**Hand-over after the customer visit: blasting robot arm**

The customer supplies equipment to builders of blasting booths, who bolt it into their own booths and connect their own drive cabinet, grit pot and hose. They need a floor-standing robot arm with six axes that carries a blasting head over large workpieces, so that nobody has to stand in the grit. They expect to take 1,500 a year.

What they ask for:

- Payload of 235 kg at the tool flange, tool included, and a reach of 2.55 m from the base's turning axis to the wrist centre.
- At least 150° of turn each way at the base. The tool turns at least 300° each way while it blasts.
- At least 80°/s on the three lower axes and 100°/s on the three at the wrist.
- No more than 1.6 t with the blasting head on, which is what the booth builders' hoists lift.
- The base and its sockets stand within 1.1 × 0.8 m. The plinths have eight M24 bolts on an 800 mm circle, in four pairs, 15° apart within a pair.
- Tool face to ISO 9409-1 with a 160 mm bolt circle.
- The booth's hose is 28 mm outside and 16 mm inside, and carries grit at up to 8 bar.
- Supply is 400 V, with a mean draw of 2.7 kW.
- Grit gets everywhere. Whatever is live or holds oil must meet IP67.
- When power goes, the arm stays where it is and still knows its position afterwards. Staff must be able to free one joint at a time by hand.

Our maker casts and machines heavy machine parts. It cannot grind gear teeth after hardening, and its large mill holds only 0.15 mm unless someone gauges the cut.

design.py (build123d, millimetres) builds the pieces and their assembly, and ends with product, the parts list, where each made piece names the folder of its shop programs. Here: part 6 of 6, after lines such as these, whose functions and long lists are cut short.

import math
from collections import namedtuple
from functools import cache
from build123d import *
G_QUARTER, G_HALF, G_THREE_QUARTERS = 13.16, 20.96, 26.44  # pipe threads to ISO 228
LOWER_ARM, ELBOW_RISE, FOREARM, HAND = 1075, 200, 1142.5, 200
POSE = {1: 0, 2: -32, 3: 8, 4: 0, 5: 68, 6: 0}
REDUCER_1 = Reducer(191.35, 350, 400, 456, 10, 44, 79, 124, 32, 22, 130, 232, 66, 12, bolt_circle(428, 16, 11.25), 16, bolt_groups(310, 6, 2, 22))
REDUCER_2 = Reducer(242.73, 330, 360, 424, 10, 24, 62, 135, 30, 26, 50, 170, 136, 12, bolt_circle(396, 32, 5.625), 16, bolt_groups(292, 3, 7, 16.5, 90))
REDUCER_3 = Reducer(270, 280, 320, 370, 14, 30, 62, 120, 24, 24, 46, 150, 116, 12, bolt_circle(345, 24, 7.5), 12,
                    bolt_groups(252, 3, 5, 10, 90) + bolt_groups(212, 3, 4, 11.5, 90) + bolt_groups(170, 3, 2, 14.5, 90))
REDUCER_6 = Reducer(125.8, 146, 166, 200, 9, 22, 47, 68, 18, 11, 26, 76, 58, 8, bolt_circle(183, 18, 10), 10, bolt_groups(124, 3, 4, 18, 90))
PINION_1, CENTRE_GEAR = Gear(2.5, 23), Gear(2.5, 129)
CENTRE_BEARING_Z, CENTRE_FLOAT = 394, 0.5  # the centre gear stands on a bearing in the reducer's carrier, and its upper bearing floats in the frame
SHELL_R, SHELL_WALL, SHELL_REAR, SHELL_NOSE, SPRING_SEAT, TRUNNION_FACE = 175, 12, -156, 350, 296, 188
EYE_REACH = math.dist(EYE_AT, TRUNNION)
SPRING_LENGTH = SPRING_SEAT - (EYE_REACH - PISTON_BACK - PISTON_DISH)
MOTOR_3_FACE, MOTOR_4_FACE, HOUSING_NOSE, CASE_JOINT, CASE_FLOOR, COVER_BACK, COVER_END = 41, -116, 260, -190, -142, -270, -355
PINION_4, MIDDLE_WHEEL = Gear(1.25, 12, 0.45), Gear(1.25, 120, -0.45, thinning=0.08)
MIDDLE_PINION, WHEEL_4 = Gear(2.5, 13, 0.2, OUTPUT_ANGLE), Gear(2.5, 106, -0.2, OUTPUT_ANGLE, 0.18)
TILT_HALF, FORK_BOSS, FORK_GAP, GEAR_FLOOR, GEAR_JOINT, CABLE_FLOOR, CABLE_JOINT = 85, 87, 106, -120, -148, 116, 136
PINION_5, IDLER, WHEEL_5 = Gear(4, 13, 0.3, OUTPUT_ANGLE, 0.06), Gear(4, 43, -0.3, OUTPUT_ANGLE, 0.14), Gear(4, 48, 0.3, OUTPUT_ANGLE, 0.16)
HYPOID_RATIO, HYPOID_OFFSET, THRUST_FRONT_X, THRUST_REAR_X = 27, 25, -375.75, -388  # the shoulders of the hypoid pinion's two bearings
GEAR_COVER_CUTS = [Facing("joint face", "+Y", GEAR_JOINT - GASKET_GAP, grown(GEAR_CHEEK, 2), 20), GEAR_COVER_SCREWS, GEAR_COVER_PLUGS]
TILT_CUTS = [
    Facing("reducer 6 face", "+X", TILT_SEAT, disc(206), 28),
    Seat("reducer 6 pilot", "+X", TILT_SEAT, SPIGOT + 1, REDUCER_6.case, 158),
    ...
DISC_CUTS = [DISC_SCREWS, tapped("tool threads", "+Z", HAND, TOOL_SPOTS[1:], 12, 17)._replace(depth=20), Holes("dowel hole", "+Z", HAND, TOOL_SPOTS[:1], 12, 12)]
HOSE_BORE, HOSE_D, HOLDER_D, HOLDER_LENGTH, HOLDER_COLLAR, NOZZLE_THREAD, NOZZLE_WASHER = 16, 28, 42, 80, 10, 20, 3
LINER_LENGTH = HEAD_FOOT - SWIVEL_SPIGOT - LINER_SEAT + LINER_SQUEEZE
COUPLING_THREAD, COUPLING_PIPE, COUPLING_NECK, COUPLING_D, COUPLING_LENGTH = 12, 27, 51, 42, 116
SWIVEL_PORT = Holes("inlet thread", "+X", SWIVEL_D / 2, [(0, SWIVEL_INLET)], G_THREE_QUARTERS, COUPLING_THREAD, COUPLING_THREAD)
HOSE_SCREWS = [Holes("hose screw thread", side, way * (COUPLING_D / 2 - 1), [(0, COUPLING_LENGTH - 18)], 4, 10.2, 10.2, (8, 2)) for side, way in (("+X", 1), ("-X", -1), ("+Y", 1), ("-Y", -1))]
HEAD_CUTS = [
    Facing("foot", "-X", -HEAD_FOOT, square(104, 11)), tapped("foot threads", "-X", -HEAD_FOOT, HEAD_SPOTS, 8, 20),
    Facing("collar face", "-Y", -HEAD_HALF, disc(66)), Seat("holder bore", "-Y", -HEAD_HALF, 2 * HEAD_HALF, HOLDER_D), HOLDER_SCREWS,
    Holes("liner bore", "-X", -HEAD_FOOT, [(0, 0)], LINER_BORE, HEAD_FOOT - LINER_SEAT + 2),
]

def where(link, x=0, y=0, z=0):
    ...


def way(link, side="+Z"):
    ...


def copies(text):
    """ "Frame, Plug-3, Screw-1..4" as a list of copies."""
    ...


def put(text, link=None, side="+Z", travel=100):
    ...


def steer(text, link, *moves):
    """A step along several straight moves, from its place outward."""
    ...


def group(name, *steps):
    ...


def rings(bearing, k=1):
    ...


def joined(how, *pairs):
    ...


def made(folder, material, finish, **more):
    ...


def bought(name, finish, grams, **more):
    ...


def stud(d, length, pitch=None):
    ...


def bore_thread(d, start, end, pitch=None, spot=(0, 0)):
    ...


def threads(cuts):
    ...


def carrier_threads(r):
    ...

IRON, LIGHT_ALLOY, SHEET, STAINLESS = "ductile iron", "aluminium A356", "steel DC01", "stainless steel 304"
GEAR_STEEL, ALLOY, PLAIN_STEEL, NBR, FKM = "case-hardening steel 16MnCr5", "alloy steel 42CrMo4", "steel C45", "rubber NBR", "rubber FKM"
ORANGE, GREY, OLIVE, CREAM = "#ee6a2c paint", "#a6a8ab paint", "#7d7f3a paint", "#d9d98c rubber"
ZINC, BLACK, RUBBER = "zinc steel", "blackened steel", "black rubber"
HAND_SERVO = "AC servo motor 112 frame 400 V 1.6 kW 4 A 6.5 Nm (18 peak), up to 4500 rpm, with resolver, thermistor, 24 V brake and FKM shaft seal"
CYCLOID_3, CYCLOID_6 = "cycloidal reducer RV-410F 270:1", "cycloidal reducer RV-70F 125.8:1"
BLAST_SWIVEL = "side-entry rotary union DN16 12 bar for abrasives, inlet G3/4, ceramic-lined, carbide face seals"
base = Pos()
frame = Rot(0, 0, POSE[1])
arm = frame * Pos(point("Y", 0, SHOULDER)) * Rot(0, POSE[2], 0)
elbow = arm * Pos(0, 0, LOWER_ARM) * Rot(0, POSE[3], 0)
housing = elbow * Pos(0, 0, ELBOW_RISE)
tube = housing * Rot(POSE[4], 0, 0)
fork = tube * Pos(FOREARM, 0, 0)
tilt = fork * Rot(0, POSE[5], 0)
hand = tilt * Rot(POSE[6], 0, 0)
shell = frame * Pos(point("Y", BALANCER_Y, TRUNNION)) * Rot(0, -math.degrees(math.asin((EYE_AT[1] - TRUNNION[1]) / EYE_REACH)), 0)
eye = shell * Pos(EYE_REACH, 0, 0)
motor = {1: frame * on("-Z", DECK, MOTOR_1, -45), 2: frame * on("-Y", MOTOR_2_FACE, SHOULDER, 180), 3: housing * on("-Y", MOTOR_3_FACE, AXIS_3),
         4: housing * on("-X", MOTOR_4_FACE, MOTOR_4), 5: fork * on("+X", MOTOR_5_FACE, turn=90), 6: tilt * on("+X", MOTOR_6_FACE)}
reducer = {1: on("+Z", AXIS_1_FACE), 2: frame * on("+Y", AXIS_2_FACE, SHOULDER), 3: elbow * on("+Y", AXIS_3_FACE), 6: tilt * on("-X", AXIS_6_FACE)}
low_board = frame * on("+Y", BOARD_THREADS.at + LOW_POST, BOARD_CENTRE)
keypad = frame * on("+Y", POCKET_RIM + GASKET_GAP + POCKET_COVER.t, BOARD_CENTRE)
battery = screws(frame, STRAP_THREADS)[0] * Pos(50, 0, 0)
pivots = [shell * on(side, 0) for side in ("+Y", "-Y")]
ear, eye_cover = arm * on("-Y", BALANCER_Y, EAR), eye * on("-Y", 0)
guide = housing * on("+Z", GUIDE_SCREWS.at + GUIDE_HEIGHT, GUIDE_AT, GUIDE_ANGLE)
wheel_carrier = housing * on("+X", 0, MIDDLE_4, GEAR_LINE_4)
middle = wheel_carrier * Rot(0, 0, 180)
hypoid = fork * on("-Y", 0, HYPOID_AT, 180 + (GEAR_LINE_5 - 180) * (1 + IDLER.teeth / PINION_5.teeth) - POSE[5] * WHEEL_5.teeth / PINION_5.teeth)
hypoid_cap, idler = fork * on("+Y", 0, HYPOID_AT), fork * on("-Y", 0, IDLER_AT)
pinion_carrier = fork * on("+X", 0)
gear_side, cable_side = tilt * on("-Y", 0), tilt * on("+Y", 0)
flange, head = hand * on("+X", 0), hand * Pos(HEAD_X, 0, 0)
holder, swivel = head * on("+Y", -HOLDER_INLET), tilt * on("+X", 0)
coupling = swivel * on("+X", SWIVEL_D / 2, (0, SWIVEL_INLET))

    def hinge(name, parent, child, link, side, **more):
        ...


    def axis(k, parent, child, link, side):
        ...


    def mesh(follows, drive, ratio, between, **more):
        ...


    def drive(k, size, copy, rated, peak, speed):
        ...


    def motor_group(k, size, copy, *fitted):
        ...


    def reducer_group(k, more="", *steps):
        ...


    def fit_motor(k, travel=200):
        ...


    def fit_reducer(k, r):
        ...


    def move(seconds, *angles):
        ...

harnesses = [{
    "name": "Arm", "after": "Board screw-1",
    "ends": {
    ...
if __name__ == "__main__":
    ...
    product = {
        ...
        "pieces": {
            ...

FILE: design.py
            "Idler shim": bought("shim ring 80x92", "steel", 6),
            "Friction shim": bought("diamond-coated friction shim 78x0.2", "nickel", 6.7),
            "Idler axle": made("idler_axle", ALLOY, "steel"),
            "Idler screw": {"bought": "ISO4762 M12x55"},
            "Tilt bearing inner": bought("taper roller bearing 32922", "steel", 750),
            "Tilt bearing outer": bought("taper roller bearing 32922", "steel", 500),
            "Tilt seal": bought("shaft seal FKM 110x135x10", RUBBER, 67, material=FKM),
            "Tilt V-ring": bought("V-ring dirt seal VL-110", RUBBER, 12, material=NBR),
            "Support seal": bought("shaft seal FKM 130x150x10", RUBBER, 62, material=FKM),  # with the tilt seal it shuts in the grease of the cable-side bearing
            "Gear gasket": made("gear_gasket", NBR, RUBBER),
            "Wrist gear cover": made("wrist_gear_cover", LIGHT_ALLOY, ORANGE, threads=threads(GEAR_COVER_CUTS)),
            "Gear cover screw": {"bought": "ISO4762 M6x16"},
            "Cable gasket": made("cable_gasket", NBR, RUBBER),
            "Wrist cable cover": made("wrist_cable_cover", LIGHT_ALLOY, ORANGE),
            "Cable cover screw": {"bought": "ISO4762 M6x16"},
            "Fork clamp": bought("rubber-lined hinged clamp 9 mm on an M8 stem", ZINC, 36, threads=[stud(8, 10)]),
            "Wrist damper": made("wrist_damper", NBR, CREAM),
            "Wrist damper screw": {"bought": "ISO7380 M6x16"},
            "Axis 5 wheel": made("axis_5_wheel", GEAR_STEEL, "steel"),
            "Wheel dowel": {"bought": "ISO2338 8x50"},
            "Wheel sealing washer": bought("bonded sealing washer M12, self-centring", ZINC, 1.3),
            "Wheel screw": {"bought": "ISO4762 M12x70"},
            "Wheel cap": bought("end cap 26x6.5", RUBBER, 5, material=NBR),
            "Tilt shim": bought("shim ring 110x124", "steel", 10.0),
            "Support shaft": made("support_shaft", PLAIN_STEEL, "steel"),
            "Support screw": {"bought": "ISO4762 M8x50"},
            "Support grommet": made("support_grommet", NBR, RUBBER),
            "Tilt housing": made("tilt_housing", IRON, ORANGE, threads=threads(TILT_CUTS)),
            "Hand motor housing": bought(HAND_SERVO, ORANGE, 1600),
            "Hand motor stator": bought(HAND_SERVO, "copper", 2100),
            "Hand motor rotor": bought(HAND_SERVO, "steel", 1000),
            "Hand motor bearing": bought(HAND_SERVO, "steel", 40),
            "Hand motor seal": bought(HAND_SERVO, RUBBER, 5, material=FKM),
            "Hand motor brake": bought(HAND_SERVO, BLACK, 750),
            "Hand motor resolver": bought(HAND_SERVO, "brass", 180),
            "Hand motor cap": bought(HAND_SERVO, ORANGE, 350),
            "Hand motor O-ring": bought("ORING 67.5x3", RUBBER, 2, material=NBR),
            "Motor 6 screw": {"bought": "ISO4762 M8x22"},
            "Reducer 6 case": bought(CYCLOID_6, BLACK, 2800),
            "Reducer 6 carrier": bought(CYCLOID_6, BLACK, 2700, threads=carrier_threads(REDUCER_6)),
            "Reducer 6 main bearing": bought(CYCLOID_6, "steel", 280),
            "Reducer 6 disc": bought(CYCLOID_6, BLACK, 620),
            "Reducer 6 crankshaft": bought(CYCLOID_6, "steel", 280),
            "Reducer 6 seal": bought(CYCLOID_6, RUBBER, 60, material=FKM),
            "Reducer 6 O-ring": bought("ORING 160.5x3", RUBBER, 5, material=NBR),
            "Reducer 6 washer": bought("hardened washer 8.4x13x1.5", BLACK, 0.9),
            "Reducer 6 case screw": {"bought": "ISO4762 M8x40"},
            "Swivel stay": made("swivel_stay", "mild steel S235", ZINC),
            "Stay screw": {"bought": "ISO4762 M8x45"},
            "Reducer 6 input gear": bought(CYCLOID_6, "steel", 60),
            "Small oil plug": bought("magnetic oil plug G1/4 with sealing ring", ZINC, 14, threads=[stud(G_QUARTER, 8)]),
            "Zero plate": made("zero_plate", STAINLESS, "steel"),
            "Zero plate screw": {"bought": "ISO7380 M4x8"},
            "Tool disc": made("tool_disc", PLAIN_STEEL, BLACK, threads=threads(DISC_CUTS)),
            "Disc screw": {"bought": "ISO4762 M10x25"},
            "Tool dowel": {"bought": "ISO2338 12x24"},
            "Tool adapter": made("tool_adapter", "aluminium 6061-T6", "#26262a paint"),
            "Adapter screw": {"bought": "ISO4762 M12x30"},
            "Blast head": made("blast_head", IRON, GREY, threads=threads(HEAD_CUTS)),
            "Head screw": {"bought": "ISO4762 M8x80"},
            "Swivel shaft": bought(BLAST_SWIVEL, BLACK, 2150),
            "Swivel housing": bought(BLAST_SWIVEL, BLACK, 2600, threads=threads([SWIVEL_PORT])),
            "Stay grommet": bought("rubber grommet 27x35", RUBBER, 9, material=NBR),
            "Hose coupling": bought("blast hose coupling G3/4 male for hose 16x28, long, ceramic-lined", ZINC, 620, threads=[stud(G_THREE_QUARTERS, COUPLING_THREAD), *threads(HOSE_SCREWS)]),
            "Head liner": bought(f"rubber blast tube {HOSE_BORE}x{HOSE_D}, cut {LINER_LENGTH} long", RUBBER, 30, material="rubber NR"),
            "Nozzle": bought("boron carbide venturi blast nozzle 5 mm, M30x2", "aluminium", 260, threads=[stud(30, 20)]),
            "Nozzle holder": bought("90 degree blast nozzle holder M30x2 with side inlet 16, boron carbide-lined", "aluminium", 240, threads=[bore_thread(30, 0, NOZZLE_THREAD + 2)]),
            "Hose screw": {"bought": "ISO7380 M4x10"},
            "Holder screw": {"bought": "ISO4762 M8x25"},
            "Nozzle washer": bought("rubber nozzle washer 16x30x3", RUBBER, 1.7, material="rubber NR"),
            "Hose hanger": bought("rubber-lined hinged clamp 30 mm on an M8 stem", ZINC, 158, threads=[stud(8, 10)]),
            "Hose clamp": bought("rubber-lined hinged clamp 30 mm on an M8 stem", ZINC, 80, threads=[stud(8, 10)]),
        },
        "bodies": {
            "base": copies("Base, Box side-1..2, Clinch nut-1..4, Box side screw-1..4, Connector plate, Clinch nut-5..16, Small clinch nut-1..4, Connector plate screw-1..4, Blind plate-1..2, "
                           "Blind plate screw-1..8, Power socket, Power insert, Socket screw-1..4, Signal socket, Signal socket nut, Earth screw-1..3, Base clamp, Clamp nut-1, Lid strip, Box lid, "
                           "Lid screw-1..4, Base screw-1..12, Bottom plate, Bottom screw-1..9, Reducer 1 carrier, Reducer 1 main bearing-1..2, Reducer 1 disc-1..2, Reducer 1 crankshaft-1..3, "
                           "Reducer 1 centre bearing outer, Drain O-ring, Drain plug, Earth bar, Insert potting"),
            "frame": copies("Frame, Reducer 1 case, Reducer 1 seal, Reducer 1 O-ring, Reducer 1 case screw-1..16, Centre bearing outer, Axis 1 seal, Large motor housing-1, Large motor stator-1, "
                            "Large motor bearing-1..2, Large motor seal-1, Large motor brake-1, Large motor resolver-1, Large motor cap-1, Motor O-ring-1, Motor 1 screw-1..4, Stop pin, Stop pin screw, Oil plug-1..5, "
                            "Frame clamp, Cable bracket, Bracket screw-1..2, Bracket clamp, Clamp nut-2, Pocket grommet, Low post-1..4, Measurement board, High post-1..4, Brake board, "
                            "Board screw-1..4, Battery, Battery strap, Strap screw-1..2, Pocket gasket, Pocket cover, Small clinch nut-5..6, Pocket screw-1..7, Keypad, Button guard, Guard screw-1..2, "
                            "Reducer 2 case, Reducer 2 seal, Reducer 2 O-ring, Reducer 2 case screw-1..32, Large motor housing-2, Large motor stator-2, Large motor bearing-3..4, Large motor seal-2, Large motor brake-2, "
                            "Large motor resolver-2, Large motor cap-2, Motor O-ring-2, Motor 2 screw-1..4, Cradle, Cradle screw-1..5, Pivot bearing outer-1, Pivot seal-1, Pivot bearing outer-2, "
                            "Pivot seal-2, Pivot circlip-1..2, Pivot cap-1..2, Grease washer-1..4, Pivot grease screw-1..4, Cradle ear screw-1..2, Axis 1 boot, Motor washer-1..8"),
            "centre gear": copies("Centre gear, Centre bearing inner, Reducer 1 centre bearing inner"),
            "rotor 1": copies("Large motor rotor-1, Axis 1 pinion"),

            "lower arm": copies("Reducer 2 carrier, Reducer 2 main bearing-1..2, Reducer 2 disc-1..2, Reducer 2 crankshaft-1..3, Lower arm, Hub screw-1..21, Damper-1..4, Damper screw-1..4, "
                                "Cable protector, Protector washer-1..2, Protector screw-1..2, Arm clamp-1..2, Arm clamp screw-1..2, Elbow O-ring, Elbow screw-1..33, Oil plug-6, Eye bearing inner, Eye spacer, Eye shaft, Eye screw, "
                                "Eye cap, Reducer 3 carrier, Reducer 3 main bearing-1..2, Reducer 3 disc-1..2, Reducer 3 crankshaft-1..3"),
            "rotor 2": copies("Reducer 2 input gear, Large motor rotor-2"),
            "balancer": copies("Balancer shell, Guide bush-1..2, Rod wiper, Outer spring, Middle spring, Inner spring, Shell gasket, Balancer end cover, End cover screw-1..9, Balancer cap, "
                               "Balancer cap screw-1..4, Pivot stub-1..2, Pivot bearing inner-1, Pivot bearing inner-2, Pivot washer-1..2, Pivot screw-1..2"),
            "balancer rod": copies("Balancer rod, Piston, Piston nut, Rod eye, Eye bearing outer, Eye inner seal, Eye outer seal, Eye cover, Eye O-ring, Eye cover screw-1..2, Eye grease screw-1..2"),
            "arm housing": copies("Arm housing, Reducer 3 case, Reducer 3 seal, Reducer 3 O-ring, Reducer 3 case screw-1..24, Large motor housing-3, Large motor stator-3, Large motor bearing-5..6, "
                                  "Large motor seal-3, Large motor brake-3, Large motor resolver-3, Large motor cap-3, Motor O-ring-3, Motor 3 screw-1..4, Side lid, Side lid screw-1..4, Cable guide, Guide screw-1..2, "
                                  "Guide insert, Wrist motor housing-1, Wrist motor stator-1, Wrist motor bearing-1..2, Wrist motor seal-1, Wrist motor brake-1, Wrist motor resolver-1, Wrist motor cap-1, Motor O-ring-4, "
                                  "Motor 4 screw-1..4, Middle bearing outer-1, Middle bearing outer-2, Middle shim, Middle circlip, Wheel carrier, Hard washer-1..4, Carrier screw-1..4, "
                                  "Case dowel-1..2, Case gasket, Axis 4 cover, Case screw-1..14, Oil plug-7..10, "
                                  "Rear tube seal, Front tube seal, Cover eye, Housing clamp, Front tube bearing outer, Rear tube bearing outer, Hose hanger, Hose clamp-1, Axis 4 boot, Motor washer-9..12"),
            "rotor 3": copies("Reducer 3 input gear, Large motor rotor-3"),
            "rotor 4": copies("Wrist motor rotor-1, Axis 4 pinion"),
            "middle gear": copies("Middle shaft, Middle wheel, Middle key, Middle bearing inner-1, Middle bearing inner-2"),
            "forearm": copies("V-ring, Front seal sleeve, Rear seal sleeve, Tube clamp screw, Pinion carrier, Thrust bearing outer-1..2, Motor O-ring-6, Idler shim, Friction shim, Hard washer-5..8, Support seal, "
                              "Front tube bearing inner, Rear tube bearing inner, Tube shaft, Tube bearing nut, Tube key-1..2, Axis 4 wheel, Tube nut, Tube gasket, Tube cover, Tube cover screw-1..6, Tube clamp, "
                              "Wrist screw-1..12, Wrist fork, Wrist motor housing-2, Wrist motor stator-2, Wrist motor bearing-3..4, Wrist motor seal-2, Wrist motor brake-2, Wrist motor resolver-2, Wrist motor cap-2, "
                              "Motor O-ring-5, Motor 5 screw-1..4, Motor shim, Pinion bearing outer, Cap bearing outer, Hypoid cap, Hypoid cap screw-1..4, Hypoid cap O-ring, Hypoid end cap, "
                              "Idler bearing inner-1..2, Idler axle, Idler screw-1..4, Tilt bearing outer-1, Tilt seal-1, Tilt bearing outer-2, Tilt seal-2, Gear gasket, Wrist gear cover, "
                              "Gear cover screw-1..14, Oil plug-11..12, Cable gasket, Wrist cable cover, Cable cover screw-1..7, Fork clamp-1..2, Wrist damper, Wrist damper screw-1..2, Hose clamp-2"),
            "rotor 5": copies("Wrist motor rotor-2, Hypoid pinion, Thrust bearing inner-1..2, Pinion nut"),
            "hypoid shaft": copies("Hypoid wheel, Hypoid shaft, Hypoid key, Hypoid shim-1..2, Hypoid nut, Pinion ring, Pinion bearing inner, Cap bearing inner"),
            "idler": copies("Idler, Idler bearing outer-1..2"),
            "tilt housing": copies("Tilt bearing inner-1, Tilt bearing inner-2, Axis 5 wheel, Wheel dowel-1..2, Wheel sealing washer-1..8, Wheel screw-1..8, Wheel cap, Tilt shim, Support shaft, Support grommet, Tilt V-ring-1..2, "
                                   "Support screw-1..6, Tilt housing, Hand motor housing, Hand motor stator, Hand motor bearing-1..2, Hand motor seal, Hand motor brake, Hand motor resolver, Hand motor cap, Hand motor O-ring, "
                                   "Motor 6 screw-1..4, Reducer 6 case, Reducer 6 seal, Reducer 6 O-ring, Reducer 6 washer-1..18, Reducer 6 case screw-1..16, Small oil plug, Zero plate, Zero plate screw, "
                                   "Swivel stay, Stay screw-1..2, Stay grommet, Swivel housing, Hose coupling, Hose screw-1..4"),
            "rotor 6": copies("Hand motor rotor, Reducer 6 input gear"),
            "tool disc": copies("Reducer 6 carrier, Reducer 6 main bearing-1..2, Reducer 6 disc-1..2, Reducer 6 crankshaft-1..3, Tool disc, Disc screw-1..12, Tool dowel, Tool adapter, Adapter screw-1..6, "
                                "Swivel shaft, Blast head, Head screw-1..4, Head liner, Nozzle holder, Holder screw-1..2, Nozzle washer, Nozzle"),
        },
        "joins": [
            # Shaft seals, end caps and dowels are drawn at nominal size; their oversize is in the bought part
            *joined("press", "Centre bearing inner, Centre gear", "Axis 1 seal, Frame", "Pocket grommet, Frame",
                    "Axis 1 pinion, Large motor rotor-1", "Reducer 2 input gear, Large motor rotor-2", "Reducer 3 input gear, Large motor rotor-3",
                    "Axis 4 pinion, Wrist motor rotor-1", "Reducer 6 input gear, Hand motor rotor",
                    "Guide bush-1, Balancer shell", "Guide bush-2, Balancer shell", "Rod wiper, Balancer shell", "Eye bearing outer, Rod eye", "Eye inner seal, Rod eye", "Eye outer seal, Eye cover", "Eye cap, Eye shaft",
                    *[pair.format(k) for k in (1, 2) for pair in ("Pivot bearing inner-{0}, Pivot stub-{0}", "Pivot seal-{0}, Cradle", "Pivot cap-{0}, Cradle", "Case dowel-{0}, Arm housing",
                                                                  "Middle bearing inner-{0}, Middle shaft", "Idler bearing outer-{0}, Idler",
                                                                  "Thrust bearing inner-{0}, Hypoid pinion", "Thrust bearing outer-{0}, Pinion carrier", "Tilt bearing outer-{0}, Wrist fork", "Tilt seal-{0}, Wrist fork")],
                    "Middle wheel, Middle shaft", "Axis 4 wheel, Tube shaft", "Front seal sleeve, Tube shaft", "Rear seal sleeve, Tube shaft", "V-ring, Front seal sleeve", "Guide insert, Cable guide",
                    "Front tube bearing outer, Arm housing", "Rear tube bearing outer, Arm housing", "Front tube bearing inner, Tube shaft", "Rear tube bearing inner, Tube shaft",
                    "Front tube seal, Arm housing", "Rear tube seal, Axis 4 cover", "Pinion bearing inner, Hypoid shaft", "Pinion bearing outer, Wrist fork",
                    "Cap bearing inner, Hypoid shaft", "Cap bearing outer, Hypoid cap", "Hypoid wheel, Hypoid shaft", "Hypoid end cap, Hypoid cap", "Support seal, Wrist fork",
                    "Tilt V-ring-1, Tilt housing", "Tilt V-ring-2, Tilt housing", "Support grommet, Support shaft", "Axis 4 boot, Axis 4 cover", "Axis 1 boot, Frame",
                    "Stay grommet, Swivel stay", "Hose coupling, Stay grommet",
                    "Tilt bearing inner-1, Axis 5 wheel", "Tilt bearing inner-2, Support shaft", "Tool dowel, Tool disc", "Wheel dowel-1, Axis 5 wheel", "Wheel dowel-2, Axis 5 wheel", "Wheel cap, Axis 5 wheel"),
            # These nuts are clinched: the sheet flows into their knurl and undercut
            *joined("press", *[f"Clinch nut-{k}, {'Box side-2' if k < 3 else 'Box side-1' if k < 5 else 'Connector plate'}" for k in range(1, 17)],
                    *[f"Small clinch nut-{k}, {'Connector plate' if k < 5 else 'Pocket cover'}" for k in range(1, 7)]),
            *joined("snap", "Pivot circlip-1, Cradle", "Pivot circlip-2, Cradle", "Middle circlip, Wheel carrier"),
            *joined("glue", "Insert potting, Power insert", "Lid strip, Box lid"),
        ],
        "joints": [
            axis(1, "base", "frame", reducer[1], "+Z"), axis(2, "frame", "lower arm", arm, "+Y"), axis(3, "lower arm", "arm housing", elbow, "+Y"),
            axis(4, "arm housing", "forearm", housing, "+X"), axis(5, "forearm", "tilt housing", fork, "+Y"), axis(6, "tilt housing", "tool disc", reducer[6], "-Z"),
            *[hinge(f"rotor {k}", link, f"rotor {k}", motor[k], "+Z") for k, link in enumerate(("frame", "frame", "arm housing", "arm housing", "forearm", "tilt housing"), 1)],
            hinge("centre gear", "frame", "centre gear", Pos(0, 0, CENTRE_BEARING_Z), "+Z"), hinge("middle gear", "arm housing", "middle gear", middle * Pos(0, 0, CASE_JOINT), "+Z"),
            hinge("hypoid shaft", "forearm", "hypoid shaft", hypoid, "-Z"), hinge("idler", "forearm", "idler", idler * Pos(0, 0, -GEAR_JOINT), "-Z"),
            hinge("balancer swing", "frame", "balancer", shell, "+Y"),
            {"name": "balancer stroke", "type": "slide", "on": "balancer", "moves": "balancer rod", "at": where(shell, SPRING_SEAT), "axis": way(shell, "+X"), "range": [470 - EYE_REACH, 701 - EYE_REACH]},
        ],
        "loops": [{"between": ["balancer rod", "lower arm"], "at": where(ear), "axis": way(arm, "+Y")}],
        "springs": [{"copy": name, "from": ["balancer", where(shell, SPRING_SEAT)], "to": ["balancer rod", where(shell, SPRING_SEAT - SPRING_LENGTH)]} for name in copies("Outer spring, Middle spring, Inner spring")],
        "couples": [
            mesh("centre gear", "axis 1", -REDUCER_1.ratio * PINION_1.teeth / CENTRE_GEAR.teeth, "Centre gear, Reducer 1 crankshaft", unit=True),
            mesh("rotor 1", "centre gear", CENTRE_GEAR.teeth / PINION_1.teeth, "Axis 1 pinion, Centre gear"),
            mesh("rotor 2", "axis 2", -REDUCER_2.ratio, "Reducer 2 input gear, Reducer 2 crankshaft", unit=True),
            mesh("rotor 3", "axis 3", REDUCER_3.ratio, "Reducer 3 input gear, Reducer 3 crankshaft", unit=True),
            mesh("middle gear", "axis 4", -WHEEL_4.teeth / MIDDLE_PINION.teeth, "Middle shaft, Axis 4 wheel"),
            mesh("rotor 4", "middle gear", MIDDLE_WHEEL.teeth / PINION_4.teeth, "Axis 4 pinion, Middle wheel"),
            mesh("idler", "axis 5", -WHEEL_5.teeth / IDLER.teeth, "Idler, Axis 5 wheel"),
            mesh("hypoid shaft", "idler", -IDLER.teeth / PINION_5.teeth, "Hypoid shaft, Idler"),
            mesh("rotor 5", "hypoid shaft", HYPOID_RATIO, "Hypoid pinion, Hypoid wheel", unit=True),
            mesh("rotor 6", "axis 6", REDUCER_6.ratio, "Reducer 6 input gear, Reducer 6 crankshaft", unit=True),
        ],
        # Axes 1 to 3 are rated by their reducers: the mean torque of a work cycle for 6000 hours. With the full payload the balancer leaves axis 2 at most 5370 Nm in any pose.
        "drives": [drive(1, "Large", 1, 3100, 7800, 100), drive(2, "Large", 2, 5400, 13400, 90), drive(3, "Large", 3, 4000, 10000, 90),
                   drive(4, "Wrist", 1, 1320, 2600, 170), drive(5, "Wrist", 2, 1320, 2600, 120), drive(6, "Hand", 1, 650, 1700, 190)],
        "tools": [{"on": "Tool disc-1", "at": where(hand, HAND), "payload_kg": 235}],
        # Cap screws are class 12.9. Every screw and the rod eye get thread locker, and each gear case is leak-tested and filled with oil.
        # The cups and cones of the other taper bearings go in one after the other like those of axis 5, and a motor or reducer comes as one unit; here each is one step
        "order": [
            # Drive units
            reducer_group(1, ", Centre gear, " + rings("Reducer 1 centre"), put(rings("Centre"), frame)), reducer_group(2), reducer_group(3), reducer_group(6),
            motor_group(1, "Large", 1, "Motor O-ring-1", "Axis 1 pinion"), motor_group(2, "Large", 2, "Motor O-ring-2", "Reducer 2 input gear"),
            motor_group(3, "Large", 3, "Motor O-ring-3", "Reducer 3 input gear"), motor_group(4, "Wrist", 1, "Motor O-ring-4", "Axis 4 pinion"),
            motor_group(5, "Wrist", 2, "Motor O-ring-5"), motor_group(6, "Hand", 1, "Hand motor O-ring", "Reducer 6 input gear"),
            # Frame on the base
            group("base", put("Base"), put("Drain O-ring", base), put("Drain plug", base, "+X")),
            group("foot", put("Frame"), put("Cradle", frame), put("Cradle screw-1..5", frame), put("Cradle ear screw-1..2", frame, "-Z"),
                  put("Axis 1 seal", frame, "-Z", 160), *fit_reducer(1, REDUCER_1), put("Stop pin", frame, "-Z", 160), put("Stop pin screw", frame, "+Y"),
                  put("@base", base, "-Z"), put("Base screw-1..12", base, "-Z", 280), put("Bottom plate", base, "-Z"), put("Bottom screw-1..9", base, "-Z")),
            # Balancer, closed in a press
            group("rod", put("Balancer rod"), put("Piston", eye, "-X"), put("Piston nut", eye, "-X")),
            group("eye cover", put("Eye cover"), put("Eye outer seal", ear), put("Eye O-ring", ear, "-Z")),
            group("eye", put("Rod eye"), put(rings("Eye"), ear), put("@eye cover", ear), put("Eye cover screw-1..2", ear), put("Eye inner seal", ear, "-Z"), put("Eye spacer", ear, "-Z"),
                  put("Eye grease screw-1", eye), put("Eye grease screw-2", eye, "-Z")),
            group("balancer", put("Balancer shell"), put("Guide bush-1", shell, "+X", 120), put("Guide bush-2", shell, "+X"), put("Rod wiper", shell, "+X"), put("Outer spring, Middle spring, Inner spring", shell, "-X", 480),
                  put("@rod", shell, "-X", 640), put("Shell gasket", shell, "-X"), put("Balancer end cover", shell, "-X"), put("End cover screw-1..9", shell, "-X"),
                  put("@eye", shell, "+X"), put("Balancer cap", shell, "-X"), put("Balancer cap screw-1..4", shell, "-X")),
            *[group(f"pivot {k}", put(f"Pivot stub-{k}"), put(rings("Pivot", k), pivot)) for k, pivot in enumerate(pivots, 1)],
            # Lower arm
            group("lower arm", put("Lower arm"), put("Damper-1..4", arm, "+Y"), put("Damper screw-1..4", arm, "+Y"), put("Oil plug-6", arm, "-Y"), put("Elbow O-ring", arm, "+Y"),
                  steer("Cable protector", arm, (0, -8, 0), (0, 0, -170), (0, -200, 0)), put("Protector washer-1..2", arm, "-Y", 160), put("Protector screw-1..2", arm, "-Y", 160)),
            # Upper arm
            group("middle shaft", put("Middle shaft"), put(rings("Middle", 1), middle), put(rings("Middle", 2), middle, "-Z")),
            group("wheel unit", put("Wheel carrier"), put("@middle shaft", middle, "-Z", 140), put("Middle shim", middle, "-Z"), put("Middle circlip", middle, "-Z"),
                  steer("Middle key", middle, (4.3, 0, 0), (0, 0, 60)), put("Middle wheel", middle)),
            group("tube", put("Tube shaft"), put("Front seal sleeve", tube, "-X", 600), put("V-ring", tube, "-X", 600)),
            group("gear cover", put("Axis 4 cover"), put("Rear tube seal", housing, "+X", 140), put("Oil plug-9..10, Cover eye", housing, "-X")),
            # The tube's bearings are set cold, by their own nut, to their running torque. The axis 4 wheel then goes on hot, up to its shoulder and clear of that nut
            group("upper arm", put("Arm housing"), put(rings("Front tube"), housing, "+X"), put("Front tube seal", housing, "+X"), put("@tube", housing, "+X", 600),
                  put(rings("Rear tube"), housing, "-X", 240), put("Tube bearing nut", housing, "-X", 220), steer("Tube key-1", tube, (0, 20, 0), (-200, 0, 0)), steer("Tube key-2", tube, (0, -20, 0), (-200, 0, 0)),
                  put("Axis 4 wheel", housing, "-X", 220), put("Tube nut", housing, "-X", 140), put("Rear seal sleeve", housing, "-X"),
                  steer("@wheel unit", wheel_carrier, (63, 0, 0), (0, 0, -180)), put("Hard washer-1..4", housing, "-X", 140), put("Carrier screw-1..4", housing, "-X", 160),
                  put("Case dowel-1..2", housing, "-X"), put("Case gasket", housing, "-X", 140), put("@gear cover", housing, "-X", 160), put("Case screw-1..14", housing, "-X", 140),
                  *fit_reducer(3, REDUCER_3), put("Oil plug-7..8, Housing clamp", housing, "+Y", 140), put("Side lid", housing, "+Y"), put("Side lid screw-1..4", housing, "+Y"),
                  put("Cable guide", guide), put("Guide screw-1..2", guide, "+Z", 200),
                  put("Hose hanger, Hose clamp-1..2", housing, "-Z")),
            # Wrist
            group("hand", put("Tilt housing"), put("@reducer 6", flange, "+Z", 260), put("Swivel stay", flange), put("Reducer 6 washer-1..18", flange), put("Reducer 6 case screw-1..16, Stay screw-1..2", flange),
                  *fit_motor(6), put("Small oil plug", tilt), put("Zero plate", tilt, "+Y"), put("Zero plate screw", tilt, "+Y"),
                  put("Tilt V-ring-1", gear_side), put("Tilt V-ring-2", cable_side), put("Tool disc", flange), put("Disc screw-1..12", flange)),
            group("hypoid shaft", put("Hypoid shaft"), put("Pinion ring", hypoid, "-Z", 240), put(rings("Pinion"), hypoid, "-Z", 240), put("Hypoid shim-1", hypoid, "-Z", 140), put("Hypoid key", hypoid, "+X")),
            group("hypoid cap", put("Hypoid cap"), put("Hypoid cap O-ring", hypoid_cap, "-Z")),
            # The cones of the tilt bearings are pressed on at the bench, with the wheel or the shaft flat on the anvil; their cups are pressed into the bare fork
            group("tilt wheel", put("Axis 5 wheel"), put("Tilt bearing inner-1", gear_side, "-Z")),
            group("support", put("Support shaft"), put("Tilt shim", cable_side, "-Z"), put("Tilt bearing inner-2", cable_side, "-Z")),
            group("idler", put("Idler"), put(rings("Idler", 1), idler, "-Z"), put(rings("Idler", 2), idler), put("Idler shim", idler), put("Idler axle", idler)),
            group("pinion unit", put("Pinion carrier"), put(rings("Thrust", 1), pinion_carrier), put("Hypoid pinion", pinion_carrier, "+Z", 140), put(rings("Thrust", 2), pinion_carrier, "-Z"),
                  put("Pinion nut", pinion_carrier, "-Z"), put("Motor O-ring-6", pinion_carrier)),
            group("wrist", put("Wrist fork"), put("Wrist damper", fork, "+X", 320), put("Wrist damper screw-1..2", fork, "+X", 320),
                  put("Tilt seal-1", gear_side), put("Tilt bearing outer-1", gear_side), put("Tilt seal-2", cable_side), put("Tilt bearing outer-2", cable_side),
                  put("@hand", tilt, "+X", 320), put("@tilt wheel", gear_side), put("Wheel dowel-1..2, Wheel cap, Wheel sealing washer-1..8", gear_side, "+Z", 120),
                  put("Wheel screw-1..8", gear_side, "+Z", 120), put("@support", cable_side), put("Support screw-1..6", cable_side), put("Support seal", cable_side),
                  put("@hypoid shaft", hypoid, "+Z", 280), put("Hypoid wheel", hypoid_cap, "+Z", 200), put("Hypoid shim-2", hypoid_cap), put("@hypoid cap", hypoid_cap), put("Hypoid cap screw-1..4", hypoid_cap),
                  put(rings("Cap"), hypoid_cap), put("Hypoid nut", hypoid_cap), put("Hypoid end cap", hypoid_cap),
                  put("Friction shim", idler), put("@idler", idler), put("Hard washer-5..8", idler), put("Idler screw-1..4", idler),
                  put("Motor shim", fork, "-X"), put("@pinion unit", fork, "-X", 180), *fit_motor(5),
                  put("Gear gasket", fork, "-Y"), put("Wrist gear cover", fork, "-Y"), put("Gear cover screw-1..14, Oil plug-11..12", fork, "-Y"), put("Fork clamp-1..2", fork, "+Y")),
            group("blast head", put("Blast head"), put("Nozzle holder", holder, "-Z"), put("Head liner", head, "-X"), put("Holder screw-1..2", head, "+X"),
                  put("Swivel shaft, Swivel housing", head, "-X"), put("Tool adapter", head, "-X"), put("Head screw-1..4", head, "-X", 140)),
            group("left side", put("Box side-1"), put("Clinch nut-3..4", base, "+X", 30)), group("right side", put("Box side-2"), put("Clinch nut-1..2", base, "+X", 30)),
            group("lid", put("Box lid"), put("Lid strip", base, "-Z", 40)), group("pocket cover", put("Pocket cover"), put("Small clinch nut-5..6", keypad, "-Z")),
            group("connector plate", put("Connector plate"), put("Clinch nut-5..12, Small clinch nut-1..4", base, "+X", 240), put("Clinch nut-13..16", base, "-Z", 30),
                  put("Blind plate-1..2", base, "-X"), put("Blind plate screw-1..8", base, "-X"), put("Power socket, Power insert", base, "-X"),
                  put("Socket screw-1..4, Signal socket", base, "-X"), put("Signal socket nut", base, "+X", 240),
                  put("Earth bar", base, "+Z", 40), put("Earth screw-1..2", base, "+Z", 40), put("Base clamp", base, "+Z", 200), put("Clamp nut-1", base, "-Z")),
            group("cable bracket", put("Cable bracket"), put("Bracket clamp", frame), put("Clamp nut-2", frame, "-Z")),
            # The robot, from the floor up
            put("@foot"), *fit_reducer(2, REDUCER_2), put("Oil plug-1..3, Oil plug-5", frame, "+Y", 140), put("Oil plug-4", frame),
            steer("Axis 1 boot", frame, (0, 0, 9.5), (-4, 0, 5), (-60, 0, 0), (0, 0, 300)), put("Frame clamp, Pocket grommet", frame, "-X"),
            put("@cable bracket", frame, "-Y"), put("Bracket screw-1..2", frame, "-Y", 220),
            put("@lower arm", arm, "-Y", 200), put("Hub screw-1..21", arm, "-Y", 220), put("Grease washer-1..4", frame), put("Pivot grease screw-1..4", frame),
            put("@balancer", shell, "-X", 700),
            *[step for k, pivot in enumerate(pivots, 1) for step in (put(f"Pivot seal-{k}", pivot), put(f"@pivot {k}", pivot), put(f"Pivot circlip-{k}", pivot),
                                                                     put(f"Pivot washer-{k}", pivot), put(f"Pivot screw-{k}", pivot), put(f"Pivot cap-{k}", pivot))],
            put("Eye shaft", ear, "+Z", 140), put("Eye screw", ear, "+Z", 140), put("Eye cap", ear), *fit_motor(1), *fit_motor(2),
            put("@upper arm", arm, "+Y", 200), put("Elbow screw-1..33", arm, "-Y", 240), *fit_motor(3), *fit_motor(4),
            put("@wrist", tube, "+X", 260), steer("Wrist screw-1..6", tube, (-50, 0, 0), (0, 0, 200)), steer("Wrist screw-7..12", tube, (-50, 0, 0), (0, 0, -200)),
            put("@left side", base, "-X"), put("@right side", base, "-X"), put("Box side screw-1..4, Earth screw-3", base, "-X"), put("@connector plate", base, "-X", 240), put("Connector plate screw-1..4", base, "-X"),
            # The three clamps inside the arms are closed on the harness on the bench, drawn in with it, and screwed on from outside
            steer("Arm clamp-1", arm, (0, -30, 0), (0, 0, 133), (0, 200, 0)), steer("Arm clamp-2", arm, (0, -4, 0), (0, 0, -115), (0, 220, 0)), put("Arm clamp screw-1..2", arm, "+Y"),
            steer("Tube clamp", tube, (0, 4, 0), (90, 0, 0), (0, 220, 0)), put("Tube clamp screw", tube, "-Y"),
            put("Battery", battery, "+Z", 140), put("Battery strap", battery, "+Z", 140), put("Strap screw-1..2, Low post-1..4", battery, "+Z", 140),
            put("Measurement board", low_board, "+Z", 140), put("High post-1..4", low_board, "+Z", 140), put("Brake board", low_board), put("Board screw-1..4", low_board),
            # Seals and covers, once the harness is in, and the tool. Boot and grommet are threaded on their cables before the plugs
            {**put("Insert potting"), "in_place": "poured"}, put("Axis 4 boot", housing, "-X", 30), put("Support grommet", cable_side, "+Z", 40),
            put("Guide insert", guide, "+X", 40), put("Pocket gasket", keypad), put("@pocket cover", keypad), put("Pocket screw-1..7, Keypad", keypad), put("Button guard", keypad), put("Guard screw-1..2", keypad),
            steer("@lid", base, (0, 0, 30), (-320, 0, 0)), put("Lid screw-1..4", base, "+Z", 40), put("Tube gasket", tube, "+Y"), put("Tube cover", tube, "+Y"), put("Tube cover screw-1..6", tube, "+Y"),
            put("Cable gasket", fork, "+Y"), put("Wrist cable cover", fork, "+Y"), put("Cable cover screw-1..7", fork, "+Y"),
            put("Tool dowel", flange), put("@blast head", flange), put("Adapter screw-1..6", flange, "+Z", 320), put("Stay grommet", coupling), put("Hose coupling", coupling),
            put("Nozzle washer", holder, "-Z"), put("Nozzle", holder, "-Z"), *[put(f"Hose screw-{k}", coupling, holes.side, 30) for k, holes in enumerate(HOSE_SCREWS, 1)],
        ],
        "harnesses": harnesses,
        "show": [move(1.6, -35, 30, 10, -25, -40, 100), move(1.2, 35, 30, 10, 25, -40, 80), move(0.8, 30, 52, -25, 40, -55, 75), move(1.2, -30, 52, -25, -40, -55, 105), move(1.6, *POSE.values())],
        "stands": False,  # it is bolted to the floor with eight M24
        "mounted": ["Base-1"],
        "spec": {"grams": 1310000 + 11000, "volts": 400, "watts": 2700,  # the arm, and the blast head with its hose
                 "ip": 67,
                 "mates": [["Tool disc-1", "PCD 160"]], "loads": [{"on": "Tool disc-1", "newtons": 2300, "way": [0, 0, -1], "at": where(hand, HAND)}]},
    }
